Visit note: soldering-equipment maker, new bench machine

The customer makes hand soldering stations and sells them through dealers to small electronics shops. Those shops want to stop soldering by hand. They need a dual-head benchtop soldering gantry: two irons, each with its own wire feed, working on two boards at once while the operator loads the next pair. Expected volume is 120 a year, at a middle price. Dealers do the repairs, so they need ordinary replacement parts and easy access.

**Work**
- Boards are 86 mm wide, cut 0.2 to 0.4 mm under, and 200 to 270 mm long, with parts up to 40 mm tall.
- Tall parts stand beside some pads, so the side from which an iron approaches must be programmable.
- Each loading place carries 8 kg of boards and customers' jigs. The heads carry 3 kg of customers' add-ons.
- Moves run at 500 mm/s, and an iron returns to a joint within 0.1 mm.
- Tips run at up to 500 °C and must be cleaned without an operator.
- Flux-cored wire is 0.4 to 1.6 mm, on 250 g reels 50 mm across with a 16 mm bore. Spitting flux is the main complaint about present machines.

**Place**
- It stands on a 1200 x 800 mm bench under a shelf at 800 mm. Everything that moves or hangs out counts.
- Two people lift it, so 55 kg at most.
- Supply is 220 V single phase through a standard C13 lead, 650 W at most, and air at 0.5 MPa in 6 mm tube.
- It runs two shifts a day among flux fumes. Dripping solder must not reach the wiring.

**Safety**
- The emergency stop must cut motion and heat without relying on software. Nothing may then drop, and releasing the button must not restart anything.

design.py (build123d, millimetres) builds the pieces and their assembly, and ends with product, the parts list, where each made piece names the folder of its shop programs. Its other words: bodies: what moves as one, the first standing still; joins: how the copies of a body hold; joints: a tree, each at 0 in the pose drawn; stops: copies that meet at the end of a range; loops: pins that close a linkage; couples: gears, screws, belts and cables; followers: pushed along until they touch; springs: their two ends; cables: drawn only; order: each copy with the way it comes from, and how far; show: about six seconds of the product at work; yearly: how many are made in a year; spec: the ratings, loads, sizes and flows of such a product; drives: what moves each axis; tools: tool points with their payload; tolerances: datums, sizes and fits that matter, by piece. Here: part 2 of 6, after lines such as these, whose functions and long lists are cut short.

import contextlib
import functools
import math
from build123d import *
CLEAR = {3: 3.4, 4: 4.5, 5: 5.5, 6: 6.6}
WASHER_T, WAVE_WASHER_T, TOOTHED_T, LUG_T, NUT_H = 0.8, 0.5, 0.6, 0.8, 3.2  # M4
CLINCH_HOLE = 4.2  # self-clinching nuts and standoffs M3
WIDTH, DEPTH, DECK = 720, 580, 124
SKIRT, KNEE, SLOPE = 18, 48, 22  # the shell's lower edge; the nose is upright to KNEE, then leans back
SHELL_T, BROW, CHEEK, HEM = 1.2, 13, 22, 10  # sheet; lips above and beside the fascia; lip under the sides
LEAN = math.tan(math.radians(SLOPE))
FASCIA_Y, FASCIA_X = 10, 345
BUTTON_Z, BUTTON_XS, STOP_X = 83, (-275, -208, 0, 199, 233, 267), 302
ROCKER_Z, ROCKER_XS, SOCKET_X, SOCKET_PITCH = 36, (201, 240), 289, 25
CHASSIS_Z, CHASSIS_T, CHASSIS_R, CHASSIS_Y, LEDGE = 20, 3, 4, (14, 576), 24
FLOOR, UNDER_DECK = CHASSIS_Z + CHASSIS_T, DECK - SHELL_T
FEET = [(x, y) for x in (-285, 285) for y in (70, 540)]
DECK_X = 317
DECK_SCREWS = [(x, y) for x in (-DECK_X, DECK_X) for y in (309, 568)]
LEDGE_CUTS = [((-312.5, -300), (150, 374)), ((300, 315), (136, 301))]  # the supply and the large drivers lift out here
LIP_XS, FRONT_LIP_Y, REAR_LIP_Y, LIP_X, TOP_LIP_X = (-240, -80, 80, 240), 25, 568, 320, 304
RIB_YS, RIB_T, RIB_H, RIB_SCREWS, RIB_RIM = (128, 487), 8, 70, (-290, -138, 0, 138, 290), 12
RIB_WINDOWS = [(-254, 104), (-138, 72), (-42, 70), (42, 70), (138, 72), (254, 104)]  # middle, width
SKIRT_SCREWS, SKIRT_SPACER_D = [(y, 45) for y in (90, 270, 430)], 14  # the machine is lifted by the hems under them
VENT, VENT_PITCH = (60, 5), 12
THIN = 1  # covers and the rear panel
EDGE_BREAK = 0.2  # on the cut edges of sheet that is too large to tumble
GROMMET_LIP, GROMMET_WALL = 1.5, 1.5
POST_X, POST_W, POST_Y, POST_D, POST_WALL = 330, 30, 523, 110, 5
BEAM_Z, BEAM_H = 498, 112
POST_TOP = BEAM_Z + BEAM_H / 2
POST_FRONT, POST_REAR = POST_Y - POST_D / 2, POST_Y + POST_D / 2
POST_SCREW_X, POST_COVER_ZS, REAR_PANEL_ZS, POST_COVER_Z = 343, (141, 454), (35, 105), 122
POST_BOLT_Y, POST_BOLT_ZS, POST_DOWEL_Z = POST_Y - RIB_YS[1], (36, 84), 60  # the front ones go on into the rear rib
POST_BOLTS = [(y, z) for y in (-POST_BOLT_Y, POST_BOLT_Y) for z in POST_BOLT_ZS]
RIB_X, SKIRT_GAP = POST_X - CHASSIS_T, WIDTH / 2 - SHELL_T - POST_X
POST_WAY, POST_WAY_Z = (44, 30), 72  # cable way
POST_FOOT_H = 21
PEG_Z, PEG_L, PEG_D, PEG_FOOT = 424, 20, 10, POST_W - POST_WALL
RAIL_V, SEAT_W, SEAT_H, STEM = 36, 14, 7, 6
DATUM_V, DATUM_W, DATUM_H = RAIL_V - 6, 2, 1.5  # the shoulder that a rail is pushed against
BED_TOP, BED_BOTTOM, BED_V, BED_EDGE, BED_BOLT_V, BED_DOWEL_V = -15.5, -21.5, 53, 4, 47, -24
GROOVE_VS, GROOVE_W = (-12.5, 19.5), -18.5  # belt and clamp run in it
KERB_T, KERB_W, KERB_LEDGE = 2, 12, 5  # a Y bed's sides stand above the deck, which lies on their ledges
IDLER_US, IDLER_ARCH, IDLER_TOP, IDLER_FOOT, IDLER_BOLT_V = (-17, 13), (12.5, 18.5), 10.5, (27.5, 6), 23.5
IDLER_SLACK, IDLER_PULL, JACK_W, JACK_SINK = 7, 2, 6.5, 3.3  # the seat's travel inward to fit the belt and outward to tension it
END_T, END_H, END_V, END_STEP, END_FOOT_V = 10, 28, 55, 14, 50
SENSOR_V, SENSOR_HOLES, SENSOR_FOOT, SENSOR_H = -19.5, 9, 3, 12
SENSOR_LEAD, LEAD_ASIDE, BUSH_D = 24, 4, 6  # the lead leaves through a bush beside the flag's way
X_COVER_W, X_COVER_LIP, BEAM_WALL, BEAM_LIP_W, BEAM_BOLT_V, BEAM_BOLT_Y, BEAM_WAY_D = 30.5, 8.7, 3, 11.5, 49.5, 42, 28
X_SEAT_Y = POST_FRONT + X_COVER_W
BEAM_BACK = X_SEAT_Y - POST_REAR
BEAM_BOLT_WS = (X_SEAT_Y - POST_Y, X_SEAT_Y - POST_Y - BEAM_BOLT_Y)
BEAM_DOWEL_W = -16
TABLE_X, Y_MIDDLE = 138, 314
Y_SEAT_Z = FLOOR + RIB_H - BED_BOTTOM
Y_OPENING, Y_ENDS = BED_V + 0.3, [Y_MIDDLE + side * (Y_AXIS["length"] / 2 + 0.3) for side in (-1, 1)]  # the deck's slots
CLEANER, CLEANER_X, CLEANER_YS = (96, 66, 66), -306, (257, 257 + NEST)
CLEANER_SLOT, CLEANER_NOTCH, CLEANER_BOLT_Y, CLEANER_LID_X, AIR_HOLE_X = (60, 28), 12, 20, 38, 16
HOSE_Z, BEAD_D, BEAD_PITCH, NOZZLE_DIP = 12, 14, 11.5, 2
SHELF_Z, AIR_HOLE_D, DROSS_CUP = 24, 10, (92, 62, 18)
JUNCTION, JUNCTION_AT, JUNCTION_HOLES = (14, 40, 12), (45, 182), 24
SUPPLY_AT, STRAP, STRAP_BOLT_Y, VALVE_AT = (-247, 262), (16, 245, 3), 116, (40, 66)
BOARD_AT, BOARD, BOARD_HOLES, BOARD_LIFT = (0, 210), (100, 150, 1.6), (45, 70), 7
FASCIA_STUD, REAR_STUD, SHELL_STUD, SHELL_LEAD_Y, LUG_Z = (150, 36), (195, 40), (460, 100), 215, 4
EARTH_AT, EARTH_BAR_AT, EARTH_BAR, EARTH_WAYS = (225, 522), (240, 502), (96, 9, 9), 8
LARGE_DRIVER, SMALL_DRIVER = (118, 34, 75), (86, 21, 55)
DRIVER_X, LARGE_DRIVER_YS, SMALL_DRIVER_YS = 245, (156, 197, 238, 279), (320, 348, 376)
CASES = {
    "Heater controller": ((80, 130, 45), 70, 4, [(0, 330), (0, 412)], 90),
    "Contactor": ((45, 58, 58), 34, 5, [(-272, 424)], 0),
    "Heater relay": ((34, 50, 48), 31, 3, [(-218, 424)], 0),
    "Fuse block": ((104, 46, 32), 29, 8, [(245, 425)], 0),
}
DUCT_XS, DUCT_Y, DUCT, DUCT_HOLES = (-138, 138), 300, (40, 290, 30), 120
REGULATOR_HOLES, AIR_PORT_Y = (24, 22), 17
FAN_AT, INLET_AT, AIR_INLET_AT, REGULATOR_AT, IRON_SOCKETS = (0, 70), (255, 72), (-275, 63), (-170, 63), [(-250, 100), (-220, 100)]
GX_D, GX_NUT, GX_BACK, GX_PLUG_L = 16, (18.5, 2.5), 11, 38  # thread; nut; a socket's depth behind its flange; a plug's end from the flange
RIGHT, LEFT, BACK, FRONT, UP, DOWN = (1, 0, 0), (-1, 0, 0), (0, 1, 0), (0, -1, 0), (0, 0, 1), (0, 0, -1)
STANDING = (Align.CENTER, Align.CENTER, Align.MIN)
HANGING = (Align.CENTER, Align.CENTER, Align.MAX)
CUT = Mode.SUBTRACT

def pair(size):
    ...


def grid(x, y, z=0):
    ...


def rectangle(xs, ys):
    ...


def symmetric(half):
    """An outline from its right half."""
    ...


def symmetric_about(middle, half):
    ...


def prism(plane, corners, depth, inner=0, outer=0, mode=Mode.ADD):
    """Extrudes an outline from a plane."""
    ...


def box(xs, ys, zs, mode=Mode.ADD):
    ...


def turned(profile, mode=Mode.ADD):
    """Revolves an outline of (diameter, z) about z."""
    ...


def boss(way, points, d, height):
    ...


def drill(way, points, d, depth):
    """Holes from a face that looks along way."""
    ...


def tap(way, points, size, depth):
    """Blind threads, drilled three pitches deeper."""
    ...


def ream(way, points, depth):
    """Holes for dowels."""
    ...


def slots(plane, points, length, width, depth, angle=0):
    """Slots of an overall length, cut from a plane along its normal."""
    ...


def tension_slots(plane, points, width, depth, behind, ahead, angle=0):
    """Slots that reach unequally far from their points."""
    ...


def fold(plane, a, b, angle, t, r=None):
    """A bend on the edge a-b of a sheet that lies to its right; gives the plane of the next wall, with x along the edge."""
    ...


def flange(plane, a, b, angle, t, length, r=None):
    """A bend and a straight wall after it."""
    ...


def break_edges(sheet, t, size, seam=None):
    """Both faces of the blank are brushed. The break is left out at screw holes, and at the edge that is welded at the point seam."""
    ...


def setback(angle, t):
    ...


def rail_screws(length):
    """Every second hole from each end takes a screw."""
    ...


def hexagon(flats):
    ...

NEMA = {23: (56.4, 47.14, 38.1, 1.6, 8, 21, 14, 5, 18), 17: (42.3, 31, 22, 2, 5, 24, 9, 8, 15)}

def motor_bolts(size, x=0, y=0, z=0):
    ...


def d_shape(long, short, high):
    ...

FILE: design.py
def make_pendant_socket():
    """D-sub 9; the fascia's front is z = 0."""
    with BuildPart() as socket:
        box(pair(15.4), pair(6.2), (-SHELL_T - 4, -SHELL_T))
        prism(Plane.XY.offset(-14), d_shape(16.3, 13.8, 7.9), 18, outer=2)
        drill(UP, [(x, 0, -SHELL_T) for x in pair(SOCKET_PITCH / 2)], 3, 4)
    return socket.part


def make_jack_screw():
    with BuildPart() as screw:
        extrude(hexagon(5), amount=5)
        Cylinder(1.5, 5, align=HANGING)
        drill(UP, [(0, 0, 5)], 3, 4)
    return screw.part


def make_pendant_plug():
    with BuildPart() as plug:
        prism(Plane.XZ.offset(-7.5), symmetric([(16.5, 5), (16.5, 20), (9.5, 24), (9.5, 34), (6, 42)]), 15)
        prism(Plane.XY.offset(0.5), d_shape(18, 15.5, 9.6), 4.5, outer=2.5)
        prism(Plane.XY, d_shape(16.3, 13.8, 7.9), 4.5, outer=2, mode=CUT)
        turned([(0, 42), (10, 42), (8, 54), (0, 54)])
        drill(UP, [(x, 0, 25) for x in pair(SOCKET_PITCH / 2)], 3.2, 20)
        drill(UP, [(x, 0, 25) for x in pair(SOCKET_PITCH / 2)], 5.8, 5)
    return plug.part


def make_thumb_screw():
    with BuildPart() as screw:
        turned([(0, -18), (3, -18), (3, 0), (5.5, 0), (5.5, 20), (0, 20)])
    return screw.part


def driver_holes(size):
    return [(x, 0, 3) for x in pair(size[0] / 2 - 4)]


def make_driver(size):
    """It stands on edge, with its terminals on top."""
    length, thick, high = size
    with BuildPart() as driver:
        box(pair(length / 2), pair(thick / 2), (0, 3))
        box(pair(length / 2 - 9), pair(thick / 2), (0, high - 10))
        with Locations(*[(0, thick / 2, z) for z in range(9, high - 12, 7)]):
            Box(length - 18, thick / 2, 4, mode=CUT)  # fins
        with Locations(*[(x, -thick / 4, high - 5) for x in pair(length / 4 - 4)]):
            Box(0.3 * length, 9, 10)  # plugs for signals, and for supply and motor
        drill(UP, driver_holes(size), CLEAR[3], 3)
    return driver.part


def case_terminal(piece, k, end):
    (width, length, high), _, count = CASES[piece][:3]
    return (k - (count - 1) / 2) * width / (count + 0.5), end * (length / 2 - 8), high


def make_case(piece):
    (width, length, high), holes, count = CASES[piece][:3]
    with BuildPart() as case:
        prism(Plane.XY, rectangle(pair(width / 2), pair(length / 2)), high - 8, outer=2)
        box(pair(width / 4), pair(holes + 5), (0, 3))
        with Locations(*[case_terminal(piece, k, end) for k in range(count) for end in (-1, 1)]):
            Box(width / (count + 2), 8, 8, align=HANGING)
        drill(UP, [(0, y, 3) for y in pair(holes)], CLEAR[3], 3)
    return case.part


def earth_way(k):
    return (k - (EARTH_WAYS - 1) / 2) * EARTH_BAR[1]


def make_earth_bar():
    """A screw terminal for each wire."""
    length, width, high = EARTH_BAR
    with BuildPart() as bar:
        box(pair(length / 2), pair(width / 2), (0, 3))
        box(pair(EARTH_WAYS * width / 2), pair(width / 2), (0, high))
        drill(UP, [(earth_way(k), 0, high) for k in range(EARTH_WAYS)], 3.5, 3)
        drill(UP, [(x, 0, 3) for x in pair(length / 2 - 5)], CLEAR[4], 3)
    return bar.part


def make_junction():
    """Terminals under a lid, where the head's signal lead parts for four sensors and the brake."""
    width, length, high = JUNCTION
    with BuildPart() as junction:
        prism(Plane.XY, rectangle(pair(width / 2), pair(length / 2)), high, outer=1)
        box(pair(4), pair(JUNCTION_HOLES + 4), (0, 3))
        drill(UP, [(0, y, 3) for y in pair(JUNCTION_HOLES)], CLEAR[3], 3)
    return junction.part


def make_duct():
    width, length, high = DUCT
    with BuildPart() as duct:
        box(pair(width / 2), pair(length / 2), (0, high))
        box(pair(width / 2 - 1.2), pair(length / 2), (2, high), CUT)
        with Locations(*[(0, y, high) for y in range(-135, 136, 18)]):
            Box(width, 9, 2 * high - 12, mode=CUT)
        drill(UP, [(0, y, 2) for y in pair(DUCT_HOLES)], CLEAR[3], 2)
    return duct.part


def make_regulator():
    """Filter regulator with bowl and knob; its bracket lies on y = 0, and the air passes along x."""
    across, above = REGULATOR_HOLES
    with BuildPart() as regulator:
        prism(Plane.XZ.offset(-3), rectangle(pair(across + 6), (0, above + 6)), 3, outer=3)
        box(pair(14), (3, AIR_PORT_Y + 14), pair(11))
        boss(DOWN, [(0, AIR_PORT_Y, -11)], 26, 28)
        boss(UP, [(0, AIR_PORT_Y, 11)], 24, 26)
        boss(RIGHT, [(-26, AIR_PORT_Y, 0)], 12, 52)
        drill(RIGHT, [(26, AIR_PORT_Y, 0)], 6, 52)
        drill(BACK, [(x, 3, above) for x in pair(across)], CLEAR[4], 3)
    return regulator.part


def make_fitting(thread, length):
    """Push-in fitting for 6 mm tube; its thread points to -z."""
    with BuildPart() as fitting:
        extrude(hexagon(thread + 3), amount=6)
        turned([(0, -length), (thread, -length), (thread, 6), (11, 6), (11, 15), (0, 15)])
        Hole(2)
        drill(UP, [(0, 0, 15)], 6, 13)
    return fitting.part


def make_air_inlet():
    """Bulkhead elbow for 6 mm tube; its thread points to -z, its outer port along x."""
    with BuildPart() as fitting:
        extrude(hexagon(15), amount=6)
        turned([(0, -12), (12, -12), (12, 6), (11, 6), (11, AIR_PORT_Y + 6), (0, AIR_PORT_Y + 6)])
        boss(RIGHT, [(0, 0, AIR_PORT_Y)], 10, 20)
        drill(DOWN, [(0, 0, -12)], 4, AIR_PORT_Y + 14.5)
        drill(DOWN, [(0, 0, -12)], 6, 10)
        drill(RIGHT, [(20, 0, AIR_PORT_Y)], 3.5, 20)
        drill(RIGHT, [(20, 0, AIR_PORT_Y)], 6, 13)
    return fitting.part


TWIN_PORT = 6.5


def make_twin_fitting():
    """Y fitting for two 6 mm tubes."""
    with BuildPart() as fitting:
        add(make_fitting(VALVE_D, 6))
        with BuildSketch(Plane.XY.offset(4)):
            SlotCenterToCenter(2 * TWIN_PORT, 11)
        extrude(amount=13)
        drill(UP, [(x, 0, 17) for x in pair(TWIN_PORT)], 6, 11)
        box(pair(TWIN_PORT), pair(2), (4.5, 8), CUT)
        drill(UP, [(0, 0, 5)], 4, 5)
    return fitting.part


def make_weld_stud():
    with BuildPart() as stud:
        turned([(0, 0), (5.5, 0), (5.5, 0.8), (4, 0.8), (4, 10), (0, 10)])
    return stud.part


def make_earth_lug():
    with BuildPart() as lug:
        Cylinder(4, LUG_T, align=STANDING)
        box(pair(2.5), (0, 10), (0, LUG_T))
        box(pair(2.5), (8, 18), (0, 4.5))
        Hole(2.15)
    return lug.part


# ---- Stop button 22 mm ----
STOP_D = 22  # threaded body in the hole
STOP_COLLAR = 29.5  # collar diameter
STOP_COLLAR_H = 11  # collar height
STOP_HEAD = 40  # mushroom head diameter
STOP_HEAD_H = 14  # head height
STOP_CAP = 18  # cap in the head
STOP_RISE = 30  # head's top above the panel
STOP_TRAVEL = 5  # travel to the latch
STOP_PANEL = 2  # panel thickness that it is drawn for
STOP_MAX_PANEL = 5  # thickest panel
STOP_NUT = 29  # fixing ring diameter
STOP_NUT_H = 6  # fixing ring height
STOP_DEEP = 47  # depth behind the panel's front
STOP_BLOCK_W = 10  # width of one contact block
STOP_BLOCK_L = 38  # length of the contact blocks
STOP_BLOCKS = 2  # contact blocks side by side
STOP_SCREW = 5.5  # head of a terminal screw, turned from behind


def make_stop_body():
    with BuildPart() as body:
        Cylinder(STOP_COLLAR / 2, STOP_COLLAR_H, align=STANDING)
        fillet(body.edges().group_by(Axis.Z)[-1], 1.2)
        Cylinder(STOP_D / 2, STOP_MAX_PANEL + STOP_NUT_H + 2, rotation=(180, 0, 0), align=STANDING)
        with Locations((0, 0, STOP_COLLAR_H)):
            Cylinder(0.41 * STOP_D + 0.15, 2 * STOP_TRAVEL + 2, mode=CUT)  # the head's stem slides here
    return body.part


def make_stop_head():
    with BuildPart() as head:
        with Locations((0, 0, STOP_RISE - STOP_HEAD_H / 2)):
            Cylinder(STOP_HEAD / 2, STOP_HEAD_H)
        fillet(head.edges().group_by(Axis.Z)[-1], 0.5 * STOP_HEAD_H)
        fillet(head.edges().group_by(Axis.Z)[0], 1.5)
        with Locations((0, 0, STOP_COLLAR_H - 0.8)):
            Cylinder(0.41 * STOP_D, STOP_RISE - STOP_COLLAR_H - 2, align=STANDING)
        with BuildSketch(Plane.XY.offset(STOP_RISE)):  # the seam round its cap
            Circle(STOP_CAP / 2 + 0.8)
            Circle(STOP_CAP / 2, mode=CUT)
        extrude(amount=-1, mode=CUT)
    return head.part


def make_stop_nut():
    with BuildPart() as nut:
        with Locations((0, 0, -STOP_PANEL - STOP_NUT_H / 2)):
            Cylinder(STOP_NUT / 2, STOP_NUT_H)
            with PolarLocations(STOP_NUT / 2, 12):
                Cylinder(0.05 * STOP_NUT, STOP_NUT_H, mode=CUT)
            Cylinder(STOP_D / 2, STOP_NUT_H, mode=CUT)
    return nut.part


def make_stop_contacts():
    top = -STOP_MAX_PANEL - STOP_NUT_H - 2
    with BuildPart() as contacts:
        with Locations((0, 0, top - 3)):
            Box(STOP_COLLAR, STOP_COLLAR, 6)  # coupling on the body's end
        fillet(contacts.edges().filter_by(Axis.Z), 2)
        with Locations((0, 0, (top - 6 - STOP_DEEP) / 2)):
            with GridLocations(STOP_BLOCK_W, 0, STOP_BLOCKS, 1):
                Box(STOP_BLOCK_W - 0.3, STOP_BLOCK_L, STOP_DEEP + top - 6)
        with GridLocations(STOP_BLOCK_W, STOP_BLOCK_L, STOP_BLOCKS, 2):
            with Locations((0, 0, 8 - STOP_DEEP)):
                Box(4.5, 12, 4.5, mode=CUT)  # the wire goes in at the block's end
        with GridLocations(STOP_BLOCK_W, STOP_BLOCK_L - 10, STOP_BLOCKS, 2):
            with Locations((0, 0, -STOP_DEEP)):
                Cylinder(STOP_SCREW / 2 + 0.5, 6, mode=CUT)
            with Locations((0, 0, 2.2 - STOP_DEEP)):
                Cylinder(STOP_SCREW / 2, 2.4)  # terminal screw, sunk
            with Locations((0, 0, 1 - STOP_DEEP)):
                Box(STOP_SCREW, 1, 1.6, mode=CUT)
    return contacts.part


# ---- Push button 19 mm ----
BUTTON_BARREL = 19  # barrel thread, major diameter
BUTTON_HEAD = 22  # head diameter
BUTTON_HEAD_H = 2  # head height
BUTTON_BUTTON = 14.5  # button diameter
BUTTON_RAISE = 0.3  # how far the button stands above the head
BUTTON_TRAVEL = 2.5  # button travel
BUTTON_THREAD_L = 16  # threaded length behind the panel's front
BUTTON_DEPTH = 30  # depth behind the panel's front, without the tabs
BUTTON_TABS = [[-4.75, 0], [0, 0], [4.75, 0]]  # tabs' places, x and y
BUTTON_TAB_L = 7  # tab length
BUTTON_NUT = 22  # nut across flats
BUTTON_PANEL = 2  # panel thickness for which the nut is drawn


def make_button_body():
    with BuildPart() as body:
        with Locations((0, 0, BUTTON_HEAD_H / 2)):
            Cylinder(BUTTON_HEAD / 2, BUTTON_HEAD_H)
        chamfer(body.edges().sort_by(Axis.Z)[-1], 0.8)
        with Locations((0, 0, -BUTTON_THREAD_L / 2)):
            Cylinder(BUTTON_BARREL / 2, BUTTON_THREAD_L)
        with Locations((0, 0, -BUTTON_DEPTH / 2)):
            Cylinder(BUTTON_BARREL / 2 - 1, BUTTON_DEPTH)  # plastic switch block
        with Locations(*[(x, y, -BUTTON_DEPTH - BUTTON_TAB_L / 2) for x, y in BUTTON_TABS]):
            Box(0.5, 2.8, BUTTON_TAB_L)
        with Locations(*[Location((x, y, -BUTTON_DEPTH - BUTTON_TAB_L + 2), (0, 90, 0)) for x, y in BUTTON_TABS]):
            Cylinder(0.6, 1, mode=CUT)
        with Locations((0, 0, BUTTON_HEAD_H - 2.6 - BUTTON_TRAVEL)):
            Cylinder(BUTTON_BUTTON / 2 + 0.1, 9, align=STANDING, mode=CUT)
    return body.part


def make_button_button():
    with BuildPart() as button:
        with Locations((0, 0, BUTTON_HEAD_H - 2.5)):
            Cylinder(BUTTON_BUTTON / 2, 2.5 + BUTTON_RAISE, align=STANDING)
        fillet(button.edges().sort_by(Axis.Z)[-1], 0.25)
    return button.part


def make_button_nut():
    with BuildPart() as nut:
        with BuildSketch(Plane.XY.offset(-BUTTON_PANEL)):
            RegularPolygon(BUTTON_NUT / 2, 6, major_radius=False)
            Circle(BUTTON_BARREL / 2 + 0.04, mode=CUT)
        extrude(amount=-3)
    return nut.part


# ---- Lit rocker switch 21 x 15 ----
ROCKER_L = 21  # rim length, in front of the panel
ROCKER_W = 15  # rim width
ROCKER_RIM = 2  # rim thickness
ROCKER_CUT_L = 19.2  # cut-out length
ROCKER_CUT_W = 13  # cut-out width
ROCKER_PANEL_MIN = 0.8  # thinnest panel
ROCKER_PANEL_MAX = 3  # thickest panel
ROCKER_DEPTH = 12.5  # body depth behind the panel's front, without the tabs
ROCKER_TILT = 10  # tilt of the rocker to either side
ROCKER_TAB_W = 4.8  # width of the push-on tabs
ROCKER_TAB_L = 7.5  # length of the tabs
ROCKER_TABS = [[-7, 0], [0, 0], [7, 0]]  # tabs' places, x and y


def make_rocker_housing():
    with BuildPart() as housing:
        with Locations((0, 0, ROCKER_RIM / 2)):
            Box(ROCKER_L, ROCKER_W, ROCKER_RIM)
        fillet(housing.edges().filter_by(Axis.Z), 1)
        chamfer(housing.faces().sort_by(Axis.Z)[-1].edges(), 0.5)
        with Locations((0, 0, -ROCKER_DEPTH / 2)):
            Box(ROCKER_CUT_L - 0.3, ROCKER_CUT_W - 0.3, ROCKER_DEPTH)
        with BuildSketch(Plane.XZ):  # snap wedges at both ends; their slopes take every panel thickness
            end = ROCKER_CUT_L / 2
            Polygon((end - 0.2, -ROCKER_PANEL_MIN), (end + 0.1, -ROCKER_PANEL_MIN), (end + 0.6, -ROCKER_PANEL_MAX), (end - 0.2, -ROCKER_DEPTH * 0.65), align=None)
            mirror(about=Plane.YZ)
        extrude(amount=ROCKER_CUT_W * 0.22, both=True)
        with Locations((0, 0, -2.5 - ROCKER_L / 10)):  # well for the rocker
            Box(ROCKER_CUT_L - 2.3, ROCKER_CUT_W - 1.7, ROCKER_L, align=STANDING, mode=CUT)
        with Locations(Location((0, 0, ROCKER_RIM / 2), (90, 0, 0))):
            Cylinder(0.65, ROCKER_CUT_W - 0.8, mode=CUT)  # the rocker's pivots snap in here
        with Locations(*[(x, y, -ROCKER_DEPTH - ROCKER_TAB_L / 2) for x, y in ROCKER_TABS]):
            Box(0.8, ROCKER_TAB_W, ROCKER_TAB_L)
        with Locations(*[Location((x, y, -ROCKER_DEPTH - ROCKER_TAB_L * 0.6), (0, 90, 0)) for x, y in ROCKER_TABS]):
            Cylinder(ROCKER_TAB_W / 7, 2, mode=CUT)
    return housing.part


def make_rocker_rocker():
    r, slope = ROCKER_CUT_L / 2 - 1.3, math.tan(math.radians(ROCKER_TILT))
    top = ROCKER_RIM / 2 + 0.3  # height of the V's bottom above the pivot
    with BuildPart() as flat:
        with BuildSketch(Plane.XZ):
            Circle(r)
            Polygon((0, top), (r, top + r * slope), (r, -2), (-r, -2), (-r, top + r * slope), align=None, mode=Mode.INTERSECT)
        extrude(amount=ROCKER_CUT_W / 2 - 1, both=True)
        with Locations(Location((0, 0, 0), (90, 0, 0))):
            Cylinder(0.6, ROCKER_CUT_W - 0.9)
        with BuildSketch(Plane(Location((0.55 * r, 0, top + 0.55 * r * slope), (0, -ROCKER_TILT, 0)))):
            Rectangle(r * 0.4, 0.6)  # I: on
        extrude(amount=-0.2, mode=CUT)
        with BuildSketch(Plane(Location((-0.55 * r, 0, top + 0.55 * r * slope), (0, ROCKER_TILT, 0)))):
            Circle(r * 0.2)  # O: off
            Circle(r * 0.2 - 0.5, mode=CUT)
        extrude(amount=-0.2, mode=CUT)
    with BuildPart() as rocker:
        with Locations(Location((0, 0, ROCKER_RIM / 2), (0, -ROCKER_TILT, 0))):
            add(flat.part)
    return rocker.part


# ---- Mains inlet IEC C14 with switch and fuse ----
INLET_W = 31  # overall width
INLET_H = 51.5  # overall height
INLET_T = 3  # flange thickness
INLET_CUT_W = 27.5  # cut-out width
INLET_CUT_H = 47.5  # cut-out height
INLET_CUT_R = 2  # largest corner radius of the cut-out
INLET_PANEL = 1  # panel thickness
INLET_INLET_Y = -13.5  # middle of the inlet from the middle of the cut-out
INLET_FUSE_Y = 0.3  # middle of the fuse drawer
INLET_SWITCH_Y = 14  # middle of the switch
INLET_TILT = 9  # the rocker's tilt to either side
INLET_BEHIND = 24  # depth of the body behind the panel's outside
INLET_TAB = 4.8  # tab width, 0.8 thick
INLET_TAB_L = 8  # tab length


def make_inlet_inlet():
    floor = INLET_T - 16.5  # the pins stand on it
    with BuildPart() as inlet:
        with BuildSketch():
            RectangleRounded(INLET_W, INLET_H, 2)
        extrude(amount=INLET_T)
        with BuildSketch():
            RectangleRounded(INLET_CUT_W - 0.4, INLET_CUT_H - 0.4, INLET_CUT_R + 0.3)
        extrude(amount=-INLET_BEHIND)
        with BuildSketch(Plane.XY.offset(INLET_T)):
            with Locations((0, INLET_INLET_Y)):
                Polygon((-12.3, -8.3), (12.3, -8.3), (12.3, 3.3), (7.3, 8.3), (-7.3, 8.3), (-12.3, 3.3), align=None)
        extrude(amount=-16.5, mode=CUT)
        with Locations((-7, INLET_INLET_Y - 2, floor - 0.5), (7, INLET_INLET_Y - 2, floor - 0.5), (0, INLET_INLET_Y + 2, floor - 0.5)):
            Box(2, 4, 15.5, align=STANDING)
        with Locations((-7, INLET_INLET_Y - 2, -INLET_BEHIND), (7, INLET_INLET_Y - 2, -INLET_BEHIND), (0, INLET_INLET_Y + 2, -INLET_BEHIND), *[(x, INLET_SWITCH_Y + y, -INLET_BEHIND) for x in (-4, 4) for y in (-3.5, 3.5)]):
            Box(0.8, INLET_TAB, 2 * INLET_TAB_L)
        with Locations((0, INLET_SWITCH_Y, INLET_T)):
            Box(19.2, 13, 18, mode=CUT)  # the rocker's well
        for side in (-1, 1):  # snaps that spring out behind the panel
            with BuildSketch(Plane.XZ):
                Polygon((side * (INLET_CUT_W / 2 - 0.5), -INLET_PANEL - 0.1), (side * (INLET_CUT_W / 2 + 1), -INLET_PANEL - 0.1), (side * (INLET_CUT_W / 2 - 0.5), -INLET_PANEL - 7), align=None)
            extrude(amount=4, both=True)
        with BuildSketch(Plane.XY.offset(INLET_T)):
            with Locations((0, INLET_FUSE_Y)):
                Rectangle(24, 8)
                Rectangle(23, 7, mode=CUT)
            with Locations((0, INLET_FUSE_Y - 3)):
                Rectangle(7, 2)  # notch to pull the drawer out
        extrude(amount=-1.5, mode=CUT)
    return inlet.part


def make_inlet_rocker():
    with BuildPart() as rocker:
        with BuildSketch(Plane.XZ):
            Polygon((-8.8, 3.2), (0, 1.8), (8.8, 3.2), (8.2, -3), (-8.2, -3), align=None)
        extrude(amount=6.3, both=True)
    return rocker.part.moved(Location((0, INLET_SWITCH_Y, INLET_T - 1), (0, -INLET_TILT, 0)))


# ---- Fan 60 x 25 ----
FAN_S = 60  # side of the square frame
FAN_T = 25  # depth of the frame
FAN_P = 50  # pitch of the four screw holes
FAN_HOLE = 4.3  # screw hole
FAN_FL = 4  # thickness of each of the two flanges
FAN_BORE = 57  # air duct's inner diameter
FAN_HUB = 31  # rotor hub's diameter
FAN_BLADES = 7  # blades
FAN_ARMS = 3  # struts that hold the motor
FAN_ARM = 3  # depth of the struts
FAN_WIRE = 1.2  # lead's outer diameter


def make_fan_frame():
    with BuildPart() as frame:
        with BuildSketch(Plane.XY, Plane.XY.offset(FAN_T - FAN_FL)):
            RectangleRounded(FAN_S, FAN_S, (FAN_S - FAN_P) * 0.42)
        extrude(amount=FAN_FL)
        with Locations((0, 0, FAN_T / 2)):
            Cylinder(FAN_S / 2 - 0.2, FAN_T)
            Cylinder(FAN_BORE / 2, FAN_T, mode=CUT)
        with Locations((0, 0, FAN_ARM / 2)):
            Cylinder(FAN_HUB / 2, FAN_ARM)  # motor's base, with the circuit board inside
        reach = (FAN_BORE + 1 - FAN_HUB) / 2 + 1
        for k in range(FAN_ARMS):
            with Locations(Location((0, 0, 0), (0, 0, 360 / FAN_ARMS * k - 90)) * Location((FAN_HUB / 2 - 1 + reach / 2, 0, FAN_ARM / 2))):
                Box(reach, 2 * FAN_WIRE + 1.4, FAN_ARM)
        with Locations(*[(x, y, FAN_T / 2) for x in (-FAN_P / 2, FAN_P / 2) for y in (-FAN_P / 2, FAN_P / 2)]):
            Cylinder(FAN_HOLE / 2, FAN_T, mode=CUT)
        with Locations((0, -FAN_HUB / 2 + 1 - FAN_S / 2, FAN_WIRE / 2)):
            Box(2 * FAN_WIRE + 0.1, FAN_S, FAN_WIRE + 0.1, mode=CUT)  # the leads' channel, out through the flange
    return frame.part


def make_fan_rotor():
    low, high = FAN_ARM + 0.4, FAN_T - 0.5
    tall, tip = high - low - 0.8, FAN_BORE / 2 - 0.012 * FAN_S - 0.1
    with BuildPart() as blade:
        for r, lean in ((FAN_HUB / 2 - 0.6, 48), (tip + 2, 28)):
            c, s = math.cos(math.radians(lean)), math.sin(math.radians(lean))
            half = tall / s / 2 * 0.94
            with BuildSketch(Plane((r, 0, (low + high) / 2), (0, c, s), (1, 0, 0))):
                with BuildLine():
                    ThreePointArc((-half, 0), (0, half * 0.14 + 0.5 + FAN_S / 150), (half, 0))
                    ThreePointArc((half, 0), (0, half * 0.14), (-half, 0))
                make_face()
        loft()
        with Locations((0, 0, (low + high) / 2)):
            Cylinder(tip, high - low, mode=Mode.INTERSECT)
    with BuildPart() as rotor:
        with Locations((0, 0, (low + high) / 2)):
            Cylinder(FAN_HUB / 2, high - low)
        fillet(rotor.edges().group_by(Axis.Z)[-1], FAN_HUB * 0.04)
        for k in range(FAN_BLADES):
            add(blade.part.rotate(Axis.Z, 360 / FAN_BLADES * k))
    return rotor.part


# ---- Rubber foot 38 x 20 ----
FOOT_D = 38  # diameter at the product
FOOT_D2 = 32  # diameter at the floor
FOOT_H = 20  # height
FOOT_HOLE = 6.4  # hole for the screw
FOOT_SINK = 13  # recess for the screw's head
FOOT_SEAT = 5.6  # from the product to the face under the screw's head
FOOT_WASHER = 14.6  # washer's outside diameter


def make_foot_foot():
    with BuildPart() as foot:
        with Locations((0, 0, -FOOT_H / 2)):
            Cone(FOOT_D2 / 2, FOOT_D / 2, FOOT_H)
        fillet(foot.edges().group_by(Axis.Z)[0], 0.08 * FOOT_H + 0.3)
        with Locations((0, 0, -FOOT_H / 2)):
            Cylinder(FOOT_HOLE / 2, FOOT_H, mode=CUT)
        with Locations((0, 0, -(FOOT_H + FOOT_SEAT) / 2)):
            Cylinder(FOOT_SINK / 2, FOOT_H - FOOT_SEAT, mode=CUT)
        with Locations((0, 0, 0.5 - FOOT_SEAT)):
            Cylinder(FOOT_WASHER / 2, 1, mode=CUT)  # the washer, moulded in
    return foot.part


def make_foot_washer():
    with BuildPart() as washer:
        with Locations((0, 0, 0.5 - FOOT_SEAT)):
            Cylinder(FOOT_WASHER / 2, 1)
            Cylinder(FOOT_HOLE / 2, 1, mode=CUT)
    return washer.part


# ---- Solenoid valve 3/2, G1/8 ----
VALVE_D = 9.728  # ports G1/8, major diameter
VALVE_DEEP = 8  # thread depth
VALVE_BODY = 44  # length of the metal body
VALVE_TALL = 27  # the body, from port face to port face
VALVE_W = 18  # thickness
VALVE_OUTLETS = [0]  # outlet A along x
VALVE_SUPPLY = -8.0  # supply P along x
VALVE_EXHAUSTS = [8.0]  # exhaust R along x
VALVE_PILOT = 12  # length of the pilot block by the coil
VALVE_COVER = 5  # length of the block at the other end
VALVE_COIL = 26  # coil, length and height
VALVE_HOLE = 3.3  # mounting hole
VALVE_HX = 17.5  # mounting holes, each side of the middle
VALVE_HY = 9.0  # mounting holes, from the spool's axis towards the outlets; negative towards the supply


def make_valve_body():
    with BuildPart() as body:
        with Locations((0, 0, VALVE_W / 2)):
            Box(VALVE_BODY, VALVE_TALL, VALVE_W)
        fillet(body.edges().filter_by(Axis.X), 1)
        with Locations((-VALVE_HX, VALVE_HY), (VALVE_HX, VALVE_HY)):
            Cylinder(VALVE_HOLE / 2, 3 * VALVE_W, mode=CUT)
        with Locations(*[Location((x, VALVE_TALL / 2, VALVE_W / 2), (90, 0, 0)) for x in VALVE_OUTLETS], Location((VALVE_SUPPLY, -VALVE_TALL / 2, VALVE_W / 2), (90, 0, 0))):
            Cylinder(VALVE_D / 2, 2 * VALVE_DEEP, mode=CUT)
        with Locations(*[Location((x, -VALVE_TALL / 2, VALVE_W / 2), (90, 0, 0)) for x in VALVE_EXHAUSTS]):
            Cylinder(VALVE_D / 2, 2 * VALVE_DEEP, mode=CUT)
    return body.part


def make_valve_ends():
    with BuildPart() as ends:
        for side, long in ((1, VALVE_PILOT), (-1, VALVE_COVER)):
            with Locations((side * (VALVE_BODY + long) / 2, 0, VALVE_W / 2)):
                Box(long, VALVE_TALL - 1, VALVE_W - 0.6)
        fillet(ends.edges().filter_by(Axis.X), 1)
        with Locations(Location(((VALVE_BODY + VALVE_PILOT) / 2, VALVE_TALL / 2 - 0.5, VALVE_W / 2), (90, 0, 0))):
            Cylinder(3.2, 4, mode=CUT)
            Cylinder(2.5, 4)  # the button that switches the valve by hand
    return ends.part


def make_valve_coil():
    with BuildPart() as coil:
        x, top = VALVE_BODY / 2 + VALVE_PILOT, VALVE_TALL / 2 - 1
        with Locations((x + (VALVE_COIL / 2 + 0.1), top - VALVE_COIL / 2, VALVE_W / 2)):
            Box(VALVE_COIL - 0.2, VALVE_COIL, VALVE_W - 0.4)
        with Locations((x + (VALVE_COIL / 2 + 0.5), top + 13, VALVE_W / 2)):
            Box(VALVE_COIL - 1, 26, VALVE_W - 2)  # the plug
        with Locations(Location((x + (VALVE_COIL + 2), top + 15, VALVE_W / 2), (0, 90, 0))):
            Cylinder(0.36 * VALVE_W, 12)  # its cable gland
            Cylinder(3.5, 13, mode=CUT)
        with Locations(Location((x + (VALVE_COIL + 1.5), top - VALVE_COIL / 2, VALVE_W / 2), (0, 90, 0))):
            Cylinder(0.34 * VALVE_W, 5)  # the nut that holds the coil
        with Locations((x + VALVE_COIL / 2, top + 26, VALVE_W / 2)):
            with Locations(Rotation(90, 0, 0)):
                Cylinder(2.5, 3, mode=CUT)  # the plug's screw, sunk
        chamfer(coil.edges().filter_by(Axis.Y), 0.8)
    return coil.part


# ---- Power supply 24 V 350 W ----
SUPPLY_L = 215  # length
SUPPLY_W = 115  # width
SUPPLY_H = 30  # height
SUPPLY_HOLES = [[-75.0, -25.0], [-75.0, 25.0], [75.0, -25.0], [75.0, 25.0]]  # threaded holes in the base, x and y
SUPPLY_THREAD = 4  # their thread
SUPPLY_SCREW_IN = 4  # how deep a screw may enter the base
SUPPLY_ENDS = 9  # screw terminals
SUPPLY_PITCH = 9.5  # terminals, centre to centre
SUPPLY_STEP = 17  # length of the terminals' end
SUPPLY_VENTS = [14, 12]  # ventilation holes along and across
SUPPLY_VENT_X = 26.5  # middle of the ventilation holes
SUPPLY_FAN = 60  # fan diameter


def make_supply_supply():
    edge = SUPPLY_L / 2 - SUPPLY_STEP  # the cover ends here, the terminals begin
    side = -SUPPLY_W / 2 + 3 + SUPPLY_ENDS * SUPPLY_PITCH / 2  # middle of the terminals
    with BuildPart() as supply:
        with Locations((-SUPPLY_STEP / 2, 0, 0)):
            Box(SUPPLY_L - SUPPLY_STEP, SUPPLY_W, SUPPLY_H, align=STANDING)
        Box(SUPPLY_L, SUPPLY_W, 1.5, align=STANDING)
        with Locations((edge + SUPPLY_STEP / 2 - 1, side, 0)):
            Box(SUPPLY_STEP - 2, SUPPLY_ENDS * SUPPLY_PITCH + 1.5, SUPPLY_H - 13, align=STANDING)
        with Locations(*[(edge + SUPPLY_STEP / 2 - 1, side + (k - SUPPLY_ENDS / 2) * SUPPLY_PITCH, 0) for k in range(SUPPLY_ENDS + 1)]):
            Box(SUPPLY_STEP - 2, 1.5, SUPPLY_H - 5, align=STANDING)
        with Locations(*[(edge + SUPPLY_STEP / 2, side + (k + 0.5 - SUPPLY_ENDS / 2) * SUPPLY_PITCH, SUPPLY_H - 13) for k in range(SUPPLY_ENDS)]):
            Cylinder(SUPPLY_PITCH * 0.35, 2.5, align=STANDING)  # terminal screws
        with Locations(*[(edge + SUPPLY_STEP / 2, side + (k + 0.5 - SUPPLY_ENDS / 2) * SUPPLY_PITCH, SUPPLY_H - 10.5) for k in range(SUPPLY_ENDS)]):
            Box(SUPPLY_PITCH * 0.6, 1, 1.6, mode=CUT)
        with Locations(Location((edge, SUPPLY_W / 2 - 5, SUPPLY_H / 2), (0, 90, 0))):
            Cylinder(2.5, 4, align=STANDING)  # trims the output voltage
        with Locations((SUPPLY_VENT_X, 0, SUPPLY_H)):
            with GridLocations(8, 8, *SUPPLY_VENTS):
                Cylinder(2.5, 2, mode=CUT)
        with BuildSketch(Plane.XY.offset(SUPPLY_H)):
            with Locations((-SUPPLY_L / 2 + SUPPLY_FAN / 2 + 8, 0)):
                for r in (1, 0.78, 0.56):
                    Circle(r * SUPPLY_FAN / 2)
                    Circle(r * SUPPLY_FAN / 2 - 4, mode=CUT)
                Rectangle(SUPPLY_FAN, 3, mode=CUT)
                Rectangle(3, SUPPLY_FAN, mode=CUT)
        extrude(amount=-1, mode=CUT)
        with Locations(*[(x, y, 0) for x, y in SUPPLY_HOLES]):
            Cylinder(SUPPLY_THREAD / 2, SUPPLY_SCREW_IN, align=STANDING, mode=CUT)
    return supply.part


def make_supply_terminal_cover():
    edge = SUPPLY_L / 2 - SUPPLY_STEP
    with BuildPart() as cover:
        with Locations((edge + 0.3, -SUPPLY_W / 2 + 3 + SUPPLY_ENDS * SUPPLY_PITCH / 2, SUPPLY_H - 0.5)):
            Box(SUPPLY_STEP - 0.3, SUPPLY_ENDS * SUPPLY_PITCH + 1.5, 1.2, align=(Align.MIN, Align.CENTER, Align.MAX))
        with Locations((SUPPLY_L / 2, -SUPPLY_W / 2 + 3 + SUPPLY_ENDS * SUPPLY_PITCH / 2, SUPPLY_H - 0.5)):
            Box(1.2, SUPPLY_ENDS * SUPPLY_PITCH + 1.5, 7, align=(Align.MAX, Align.CENTER, Align.MAX))
    return cover.part


# ======== Base ========

def floor_threads():
    """The M3 threads in the chassis' floor, by what they hold."""
    return {
        "Large driver": [(DRIVER_X + x, y) for y in LARGE_DRIVER_YS for x, _, _ in driver_holes(LARGE_DRIVER)],
        "Small driver": [(DRIVER_X + x, y) for y in SMALL_DRIVER_YS for x, _, _ in driver_holes(SMALL_DRIVER)],
        **{piece: [(x + j, y) if turn else (x, y + j) for x, y in places for j in pair(holes)] for piece, (_, holes, _, places, turn) in CASES.items()},
        "Supply strap": [(x, SUPPLY_AT[1] + j) for x in STRAP_XS for j in pair(STRAP_BOLT_Y)],
        "Wiring duct": [(x, DUCT_Y + j) for x in DUCT_XS for j in pair(DUCT_HOLES)],
    }


def level(points, z):
    return [(p[0], p[1], z) for p in points]


VALVE_BOLTS = [(VALVE_AT[0] - i, VALVE_AT[1] - VALVE_HY) for i in pair(VALVE_HX)]
RIB_BOLTS = [(x, y) for x in RIB_SCREWS for y in RIB_YS]
SUPPLY_BOLTS = [(SUPPLY_AT[0] + j, SUPPLY_AT[1] + i) for i, j in SUPPLY_HOLES]
BOARD_POSTS = [(BOARD_AT[0] + i, BOARD_AT[1] + j) for i, j, _ in grid(*BOARD_HOLES)]
CLEANER_BOLTS = [(-DECK_X, y + j) for y in CLEANER_YS for j in pair(CLEANER_BOLT_Y)]
BED_BOLT_XS = [x + v for x in pair(TABLE_X) for v in pair(BED_BOLT_V)]
STRAP_XS = sorted({x for x, _ in SUPPLY_BOLTS})
EARTH_BAR_BOLTS = [(EARTH_BAR_AT[0] + x, EARTH_BAR_AT[1]) for x in pair(EARTH_BAR[0] / 2 - 5)]
WALL_DOWELS = [(x, POST_Y + y, POST_DOWEL_Z - CHASSIS_Z) for x in pair(POST_X) for y in pair(POST_BOLT_Y)]
RIB_DOWELS = [(x - BED_DOWEL_V, 0, RIB_H) for x in pair(TABLE_X)], [(x, 0, POST_DOWEL_Z - FLOOR) for x in pair(RIB_X)]

def make_chassis(edge_break=EDGE_BREAK):
    """A pan that carries the electrics, and on its sides the posts and the shell"""
    t, bend = CHASSIS_T, CHASSIS_T + CHASSIS_R
    front, rear = CHASSIS_Y
    high = UNDER_DECK - CHASSIS_Z - 2 * bend
    knee = KNEE + 6.5 - CHASSIS_Z - bend
    wall = [*[(POST_Y + y, z) for y, z in POST_BOLTS], *[(RIB_YS[0], z) for z in POST_BOLT_ZS], *SKIRT_SCREWS]
    with BuildPart() as chassis:
        prism(Plane.XY, rectangle((bend - POST_X, 0), CHASSIS_Y), t)
        side = fold(Plane.XY, (bend - POST_X, front), (bend - POST_X, rear), 90, t, CHASSIS_R)
        prism(side, [(0, 0), (rear - front, 0), (rear - front, high), ((high - knee) * LEAN, high), (0, knee)], t)
        flange(side, (32, high), (rear - front, high), 90, t, LEDGE - bend, CHASSIS_R)
        drill(LEFT, [(-POST_X, y, z - CHASSIS_Z) for y, z in wall], CLEAR[5], t)
        ream(LEFT, WALL_DOWELS[:2], t)
        slots(Plane.YZ.offset(-POST_X), [(POST_Y, POST_WAY_Z - CHASSIS_Z)], *POST_WAY, t)
        slots(Plane.YZ.offset(-POST_X), [(y, 62) for y in (*range(148, 200, VENT_PITCH), *range(232, 461, VENT_PITCH))], 44, VENT[1], t, 90)  # air inlets
        slots(Plane.XY, [(-x, 80) for x in range(94, 251, VENT_PITCH)], *VENT, t, 90)
        slots(Plane.XY, [(-x, y) for x in (88, 100, 176) for y in (190, 265, 340, 415)], *VENT, t, 90)
        mirror(about=Plane.YZ)
        drill(UP, level(FEET, t), CLEAR[6], t)
        drill(UP, level([*RIB_BOLTS, EARTH_AT, *EARTH_BAR_BOLTS], t), CLEAR[4], t)
        drill(UP, level(VALVE_BOLTS, t), CLEAR[3], t)
        drill(UP, level(BOARD_POSTS, t), CLINCH_HOLE, t)
        drill(UP, level(SUPPLY_BOLTS, t), 9, t)  # room for screw heads
        drill(UP, level([*sum(floor_threads().values(), []), *[(x, y) for x in LIP_XS for y in (FRONT_LIP_Y, REAR_LIP_Y)]], t), 3, t)
        drill(UP, level(DECK_SCREWS + CLEANER_BOLTS, UNDER_DECK - CHASSIS_Z), 3, t)
        drill(RIGHT, [(POST_X, SHELL_LEAD_Y, SHELL_STUD[1] - CHASSIS_Z)], AIR_HOLE_D, t)
        for at, (x, y) in [(SUPPLY_AT, (48, 62)), *[(at, (55, 31)) for at in CASES["Heater controller"][3]]]:  # these cases shut their windows, and shed heat through them
            prism(Plane((*at, 0)), rectangle(pair(x), pair(y)), t, outer=8, mode=CUT)
        for xs, ys in LEDGE_CUTS:
            prism(Plane.XY.offset(UNDER_DECK - CHASSIS_Z - 2 * t), rectangle(xs, ys), 3 * t, outer=3, mode=CUT)
        break_edges(chassis, t, edge_break)
    return chassis.part


def make_supply_strap():
    """The supply is screwed to a pair of them, so that it comes out upward"""
    width, length, t = STRAP
    with BuildPart() as strap:
        prism(Plane.XY, rectangle(pair(width / 2), pair(length / 2)), t, outer=3)
        drill(UP, [(0, y, t) for y in {y for y, _ in SUPPLY_HOLES}], CLEAR[4], t)
        drill(UP, [(0, y, t) for y in pair(STRAP_BOLT_Y)], CLEAR[3], t)
    return strap.part


def make_skirt_spacer():
    """It takes the machine's weight from the shell's side into the chassis"""
    return sleeve(5, SKIRT_SPACER_D, SKIRT_GAP)


def make_cross_rib():
    """It carries the Y beds and ties the chassis' sides; the rear one braces the posts"""
    corner = CHASSIS_R + 1
    with BuildPart() as rib:
        face = Plane.XZ.offset(-RIB_T / 2)
        prism(face, symmetric([(RIB_X - corner, 0), (RIB_X, corner), (RIB_X, RIB_H)]), RIB_T)
        for middle, width in RIB_WINDOWS:
            prism(face, rectangle((middle - width / 2, middle + width / 2), (RIB_RIM, RIB_H - RIB_RIM)), RIB_T, outer=10, mode=CUT)
        tap(DOWN, [(x, 0, 0) for x in RIB_SCREWS], 4, 8.5)
        tap(UP, [(x, 0, RIB_H) for x in BED_BOLT_XS], 4, 9.5)
        ream(UP, RIB_DOWELS[0], RIB_RIM)
        for way, dowel in zip((LEFT, RIGHT), RIB_DOWELS[1]):
            tap(way, [(dowel[0], 0, z - FLOOR) for z in POST_BOLT_ZS], 5, 13.5)
            ream(way, [dowel], 10)
    return rib.part


def make_base_shell(edge_break=EDGE_BREAK):
    """Deck, sides and the lips round the fascia; it is drawn off forward, under the tables, and bares the electrics. z = 0 is the deck's underside."""
    t, s = SHELL_T, 2 * SHELL_T
    edge, front, notch = WIDTH / 2 - s, (DECK - KNEE) * LEAN + setback(90 - SLOPE, t), POST_FRONT - 0.2
    knee, bottom = DECK - s - KNEE + setback(SLOPE, t), DECK - SKIRT - 2 * s
    nose = -knee * LEAN
    down_slope = lambda d: (-d * math.sin(math.radians(SLOPE)), d * math.cos(math.radians(SLOPE)))
    with BuildPart() as shell:
        prism(Plane.XY, [(0, front), (-edge, front), (-edge, notch), (0.2 - POST_X, notch), (0.2 - POST_X, DEPTH), (0, DEPTH)], t, inner=1)
        side = fold(Plane.XY, (-edge, front), (-edge, notch), -90, t)
        prism(side, [(0, 0), (DEPTH - front, 0), (DEPTH - front, bottom), (nose, bottom), (nose, knee)], t)
        flange(side, down_slope(BROW - 1.3), down_slope(math.hypot(nose, knee) - 0.1), -90, t, CHEEK - s)
        flange(side, (nose, knee + 0.1), (nose, bottom), -90, t, CHEEK - s)
        flange(side, (nose + 1, bottom), (notch - front - 2, bottom), -90, t, HEM)
        drill(LEFT, [(-WIDTH / 2, y, z - UNDER_DECK) for y, z in SKIRT_SCREWS], CLEAR[5], t)
        mirror(about=Plane.YZ)
        flange(Plane.XY, (edge - 0.5, front), (0.5 - edge, front), SLOPE - 90, t, BROW - setback(90 - SLOPE, t))
        for x in pair(TABLE_X):
            prism(Plane.XY, rectangle((x - Y_OPENING, x + Y_OPENING), (Y_ENDS[0], DEPTH + 5)), t, outer=1, mode=CUT)
        drill(UP, level(DECK_SCREWS + CLEANER_BOLTS, t), CLEAR[3], t)
        drill(UP, [(CLEANER_X + AIR_HOLE_X, y, t) for y in CLEANER_YS], AIR_HOLE_D, t)  # air tubes
        break_edges(shell, t, edge_break)
    return shell.part


def make_fascia(edge_break=EDGE_BREAK):
    """Built in its upright band, x right and y up; z = 0 is the inside."""
    t, s = SHELL_T, 2 * SHELL_T
    low, knee = CHASSIS_Z - t + s, KNEE - setback(SLOPE, t)
    along = lambda z: (z - KNEE) / math.cos(math.radians(SLOPE)) - setback(SLOPE, t)
    long = along(UNDER_DECK) - setback(90 - SLOPE, t)
    with BuildPart() as fascia:
        prism(Plane.XY, rectangle(pair(FASCIA_X), (low, knee)), t)
        slope = flange(Plane.XY, (-FASCIA_X, knee), (FASCIA_X, knee), -SLOPE, t, long)
        flange(slope, (FASCIA_X - TOP_LIP_X, long), (FASCIA_X + TOP_LIP_X, long), SLOPE - 90, t, 12)
        flange(Plane.XY, (LIP_X, low), (-LIP_X, low), -90, t, 20)
        break_edges(fascia, t, edge_break)
        on_slope = lambda xs: [slope.from_local_coords((FASCIA_X + x, along(BUTTON_Z), t)) for x in xs]
        drill(tuple(slope.z_dir), on_slope(BUTTON_XS), BUTTON_BARREL + 0.2, t)
        drill(tuple(slope.z_dir), on_slope([STOP_X]), STOP_D + 0.3, t)
        with Locations(*[(x, ROCKER_Z, t / 2) for x in ROCKER_XS]):
            Box(ROCKER_CUT_L, ROCKER_CUT_W, t, mode=CUT)
        prism(Plane((SOCKET_X, ROCKER_Z, 0)), d_shape(19, 16.5, 10.4), t, outer=2.5, mode=CUT)  # D-sub 9
        drill(UP, [(SOCKET_X + x, ROCKER_Z, t) for x in pair(SOCKET_PITCH / 2)], 3.2, t)
        drill(FRONT, [(x, CHASSIS_Z - t, FASCIA_Y + t - FRONT_LIP_Y) for x in LIP_XS], CLEAR[3], t)
    return fascia.part


REAR_PANEL_SCREWS = [(x, z) for x in pair(POST_SCREW_X) for z in REAR_PANEL_ZS]
FAN_BOLTS = [(FAN_AT[0] + i, FAN_AT[1] + j) for i, j, _ in grid(FAN_P / 2, FAN_P / 2)]
REGULATOR_BOLTS = [(REGULATOR_AT[0] + i, REGULATOR_AT[1] + REGULATOR_HOLES[1]) for i in pair(REGULATOR_HOLES[0])]


def make_rear_panel(edge_break=EDGE_BREAK):
    """x right and y up; z = 0 is the outside"""
    t = THIN
    low, high = CHASSIS_Z + t, UNDER_DECK - 2 * t
    with BuildPart() as panel:
        prism(Plane.XY, rectangle(pair(WIDTH / 2 - 2), (low, high)), t)
        flange(Plane.XY, (-TOP_LIP_X, high), (TOP_LIP_X, high), 90, t, POST_REAR - Y_ENDS[1] - 2 * t)  # it shuts the deck's slots behind the beds
        flange(Plane.XY, (LIP_X, low), (-LIP_X, low), 90, t, 14)
        for x in range(-24, 25, 6):  # fan grille
            slots(Plane.XY, [(FAN_AT[0] + x, FAN_AT[1])], round(2 * math.sqrt(28**2 - x * x)), 4, t, 90)
        break_edges(panel, t, edge_break)
        drill(UP, level(REAR_PANEL_SCREWS, t), CLEAR[3], t)
        drill(UP, level(FAN_BOLTS + REGULATOR_BOLTS, t), CLEAR[4], t)
        drill(UP, level([AIR_INLET_AT], t), 12.3, t)
        drill(UP, level(IRON_SOCKETS, t), GX_D + 0.2, t)
        prism(Plane((*INLET_AT, 0)), rectangle(pair(INLET_CUT_W / 2), pair(INLET_CUT_H / 2)), t, outer=INLET_CUT_R, mode=CUT)
        drill(FRONT, [(x, CHASSIS_Z - t, POST_REAR - REAR_LIP_Y) for x in LIP_XS], CLEAR[3], t)
    return panel.part


POST_CHANNEL, POST_L = (POST_D - 2 * THIN, POST_W - 2), POST_TOP - THIN - FLOOR
POST_DOWELS = [*[(0, y, POST_DOWEL_Z - FLOOR) for y in pair(POST_BOLT_Y)], *[(0, y, BEAM_Z + v - FLOOR) for y in pair(POST_Y - X_SEAT_Y + BEAM_DOWEL_W) for v in pair(RAIL_V)]]


def post_section():
    half, leg = POST_CHANNEL[0] / 2, POST_CHANNEL[1]
    return [(0, -half), (leg, -half), (leg, POST_WALL - half), (POST_WALL, POST_WALL - half), (POST_WALL, half - POST_WALL), (leg, half - POST_WALL), (leg, half), (0, half)]


def make_post():
    """A channel, open outward; x = 0 is its back, z = 0 its foot."""
    half = POST_CHANNEL[0] / 2
    with BuildPart() as post:
        prism(Plane.XY, post_section(), POST_L)
        drill(LEFT, [(0, y, z - FLOOR) for y, z in POST_BOLTS], CLEAR[5], POST_WALL)
        ream(LEFT, POST_DOWELS, POST_WALL)
        drill(LEFT, [(0, y, BEAM_Z + v - FLOOR) for y in (0, *pair(BEAM_BOLT_Y)) for v in pair(BEAM_BOLT_V)], CLEAR[5], POST_WALL)
        drill(LEFT, [(0, 0, PEG_Z - FLOOR)], 5, POST_WALL)
        slots(Plane.YZ, [(0, POST_WAY_Z - FLOOR)], *[size + 4 * GROMMET_LIP for size in POST_WAY], POST_WALL)
        slots(Plane.YZ, [(0, BEAM_Z - FLOOR)], 2 * BEAM_BOLT_Y - 10, POST_WAY[1], POST_WALL)
        for way in (FRONT, BACK):
            drill(way, [(POST_SCREW_X - POST_X, way[1] * half, z - FLOOR) for z in POST_COVER_ZS + REAR_PANEL_ZS], 3, POST_WALL)
    return post.part


def make_post_foot():
    """It shuts the post's lower end against fingers; x = 0 lies on the post's web"""
    t, half = THIN, POST_CHANNEL[0] / 2 - POST_WALL - 0.5
    with BuildPart() as foot:
        prism(Plane.XY, rectangle((2 * t, POST_CHANNEL[1] - POST_WALL), pair(half)), t)
        flange(Plane.XY, (2 * t, -half), (2 * t, half), 90, t, POST_FOOT_H - 2 * t)
        drill(LEFT, [(0, y, z - FLOOR) for y, z in POST_BOLTS if z < POST_WAY_Z], CLEAR[5], t)
    return foot.part


def post_cover(peg, edge_break):
    """y up from its foot; z = 0 is the outside."""
    t = THIN
    half, high = POST_D / 2 - 2 * t, POST_TOP - POST_COVER_Z - 2 * t
    with BuildPart() as cover:
        prism(Plane.XY, rectangle(pair(half), (0, high)), t)
        flange(Plane.XY, (-half, 0), (-half, high), 90, t, POST_W - 2 * t)
        flange(Plane.XY, (half, high), (half, 0), 90, t, POST_W - 2 * t)
        flange(Plane.XY, (0.5 - half, high), (half - 0.5, high), 90, t, POST_W - 2 * t)
        for way in (LEFT, RIGHT):
            drill(way, [(way[0] * POST_D / 2, z - POST_COVER_Z, WIDTH / 2 - POST_SCREW_X) for z in POST_COVER_ZS], CLEAR[3], t)
        if peg:
            drill(DOWN, [(0, PEG_Z - POST_COVER_Z, 0)], PEG_D + 0.8, t)
        break_edges(cover, t, edge_break)
    return cover.part


def make_left_post_cover(edge_break=EDGE_BREAK):
    return post_cover(peg=False, edge_break=edge_break)


def make_right_post_cover(edge_break=EDGE_BREAK):
    return post_cover(peg=True, edge_break=edge_break)


def make_pendant_peg():
    """It stands on the post's web; z = 0 is the outside of the post's cover."""
    with BuildPart() as peg:
        turned([(0, -PEG_FOOT), (PEG_D, -PEG_FOOT), (PEG_D, 8), (6, 8), (6, PEG_L), (PEG_D, PEG_L), (PEG_D, PEG_L + 1.5), (PEG_D - 1, PEG_L + 2), (0, PEG_L + 2)])
        tap(DOWN, [(0, 0, -PEG_FOOT)], 5, 9)
    return peg.part


def make_cleaner_tray():
    t, (length, width, high) = THIN, CLEANER
    end, half = length / 2 - 2 * t, width / 2 - 2 * t
    with BuildPart() as tray:
        prism(Plane.XY, rectangle(pair(end), pair(half)), t)
        flange(Plane.XY, (-end, -half), (-end, half), 90, t, high - 3 * t)
        wall = flange(Plane.XY, (end, half), (end, -half), 90, t, high - 5 * t)
        flange(wall, (0, high - 5 * t), (2 * half, high - 5 * t), 90, t, 16)
        slots(Plane.YZ.offset(-length / 2), [(0, high)], 2 * CLEANER_NOTCH + 16, CLEANER_SLOT[1] - 4, t, 90)  # the hose looks in here
        drill(LEFT, [(-length / 2, 0, HOSE_Z)], 12.3, t)
        drill(UP, [(-DECK_X - CLEANER_X, y, t) for y in pair(CLEANER_BOLT_Y)], CLEAR[3], t)
        drill(UP, [(AIR_HOLE_X, 0, t)], AIR_HOLE_D, t)
        drill(UP, [(CLEANER_LID_X, 0, high - t)], CLINCH_HOLE, t)
    return tray.part


def make_cleaner_shelf():
    """It carries the dross cup above the air tube; z = 0 is its underside"""
    t, (length, width, _) = THIN, CLEANER
    end, half = length / 2 - 2 * t, width / 2 - 4 * t
    with BuildPart() as shelf:
        prism(Plane.XY, rectangle(pair(end), pair(half)), t)
        for side in (-1, 1):
            flange(Plane.XY, (-side * end, side * half), (side * end, side * half), -90, t, SHELF_Z - 2 * t)
    return shelf.part


def make_dross_cup():
    """It catches the solder, and is drawn out sideways once the lid is off; z = 0 is its underside"""
    t, (length, width, high) = THIN, DROSS_CUP
    x, y = length / 2 - 2 * t, width / 2 - 2 * t
    with BuildPart() as cup:
        prism(Plane.XY, rectangle(pair(x), pair(y)), t)
        for side in (-1, 1):
            wall = fold(Plane.XY, (-side * x, side * y), (side * x, side * y), 90, t)
            prism(wall, symmetric_about(x, [(x, 0), (x + t - 0.2, t), (x + t - 0.2, high - 2 * t)]), t)
            wall = fold(Plane.XY, (side * x, side * y), (side * x, -side * y), 90, t)
            prism(wall, symmetric_about(y, [(y, 0), (y + t - 0.2, t), (y + t - 0.2, high - 2 * t)]), t)
    return cup.part


def make_cleaner_lid():
    """z = 0 is the top's underside."""
    t, (length, width, high) = THIN, CLEANER
    half = width / 2 - 2 * t
    with BuildPart() as lid:
        prism(Plane.XY, rectangle(pair(length / 2), pair(half)), t)
        flange(Plane.XY, (-length / 2, half), (length / 2, half), -90, t, high - 2 * t - 0.3)
        flange(Plane.XY, (length / 2, -half), (-length / 2, -half), -90, t, high - 2 * t - 0.3)
        slots(Plane.XY, [(-length / 2, 0)], 2 * CLEANER_SLOT[0], CLEANER_SLOT[1], t)
        drill(UP, [(CLEANER_LID_X, 0, t)], CLEAR[3], t)
    return lid.part


def make_control_board():
    """Motion controller: program memory, step and direction for seven drivers, inputs, valve, brake, buzzer, pendant and heater bus"""
    with BuildPart() as board:
        prism(Plane.XY, rectangle(pair(BOARD[0] / 2), pair(BOARD[1] / 2)), BOARD[2])
        drill(UP, grid(*BOARD_HOLES, BOARD[2]), 3.2, BOARD[2])
    return board.part


# ======== Linear axes: x = u, y = v, z = w ========

def rail_seat(stock=0, floor=BED_TOP):
    """The right seat of a bed, from the floor outside it to the inside; stock is milled off its top and its shoulder."""
    outer, inner, stem = RAIL_V + SEAT_W / 2, DATUM_V - DATUM_W, [RAIL_V + v for v in pair(STEM / 2)]
    return [(stem[1], floor), (stem[1], -SEAT_H), (outer, -SEAT_H), (outer, stock), (DATUM_V + stock, stock), (DATUM_V + stock, DATUM_H), (inner, DATUM_H), (inner, -SEAT_H), (stem[0], -SEAT_H), (stem[0], BED_TOP)]


def grooved(half):
    """A section from its right half, with the belt's groove in the middle of its floor."""
    whole, (left, right) = symmetric(half), GROOVE_VS
    return [*whole[: len(half)], (right, BED_TOP), (right, GROOVE_W), (left, GROOVE_W), (left, BED_TOP), *whole[len(half) :]]


GUTTER_W = BED_BOTTOM + BED_EDGE


def bed_section(stock=0):
    """A trough: what gets under the cover stays in it."""
    deck, wall = UNDER_DECK - Y_SEAT_Z, BED_V - KERB_T
    kerb = [(BED_V, deck - KERB_T), (BED_V + KERB_LEDGE, deck - KERB_T), (BED_V + KERB_LEDGE, deck), (BED_V, deck), (BED_V, KERB_W), (wall, KERB_W), (wall, GUTTER_W)]
    return grooved([(BED_V, BED_BOTTOM), *kerb, *rail_seat(stock, GUTTER_W)])


def beam_section(stock=0):
    """The outline of the beam and of its hollow, with four screw bosses."""
    half, inside = BEAM_H / 2, BEAM_H / 2 - BEAM_WALL
    boss_v, (near, far) = BEAM_BOLT_V - 4.5, BEAM_BOLT_WS
    outside = [(half, BEAM_BACK), (half, BEAM_LIP_W), (inside, BEAM_LIP_W), (inside, BED_TOP), *rail_seat(stock)]
    hollow = [(inside, BEAM_BACK + BEAM_WALL), (inside, far - 5), (boss_v, far - 5), (boss_v, far + 5), (inside, far + 5), (inside, near - 5), (boss_v, near - 5), (boss_v, BED_TOP - BED_EDGE), (RAIL_V - 4, BED_TOP - BED_EDGE), (RAIL_V - 6, BED_BOTTOM)]
    return grooved(outside), symmetric(hollow)


def end_block_us(axis):
    return pair(axis["length"] / 2 - END_T / 2)


def sensor_u(axis):
    return -axis["travel"] / 2


def drive_holes(axis):
    """What the beam and the Y beds share: threads for rails, end blocks, motor, idler seat and sensor."""
    floor = BED_TOP - BED_BOTTOM
    tap(UP, [(u, v, 0) for u in [*rail_screws(axis["rail"]), *end_block_us(axis)] for v in pair(RAIL_V)], 3, 7)
    drill(UP, [(axis["motor"], 0, BED_TOP)], NEMA[23][2] + 0.1, floor)
    drill(UP, motor_bolts(23, axis["motor"], 0, BED_TOP), 4, floor)
    drill(UP, [(axis["idler"], v, BED_TOP) for v in pair(IDLER_BOLT_V)], 4, floor)
    tension_slots(Plane.XY.offset(BED_BOTTOM), [(axis["idler"], 0)], 24, floor, IDLER_PULL, IDLER_SLACK)
    for u in end_block_us(axis):  # the shoulders end before the end blocks
        box((u - END_T / 2 - 0.5, u + END_T / 2 + 0.5), pair(RAIL_V), (0, DATUM_H), CUT)
    drill(UP, [(sensor_u(axis) + u, SENSOR_V, BED_TOP) for u in pair(SENSOR_HOLES)], 3, floor)
    drill(UP, [(sensor_u(axis) + SENSOR_LEAD, SENSOR_V - LEAD_ASIDE, BED_TOP)], BUSH_D, floor)  # the sensor's lead
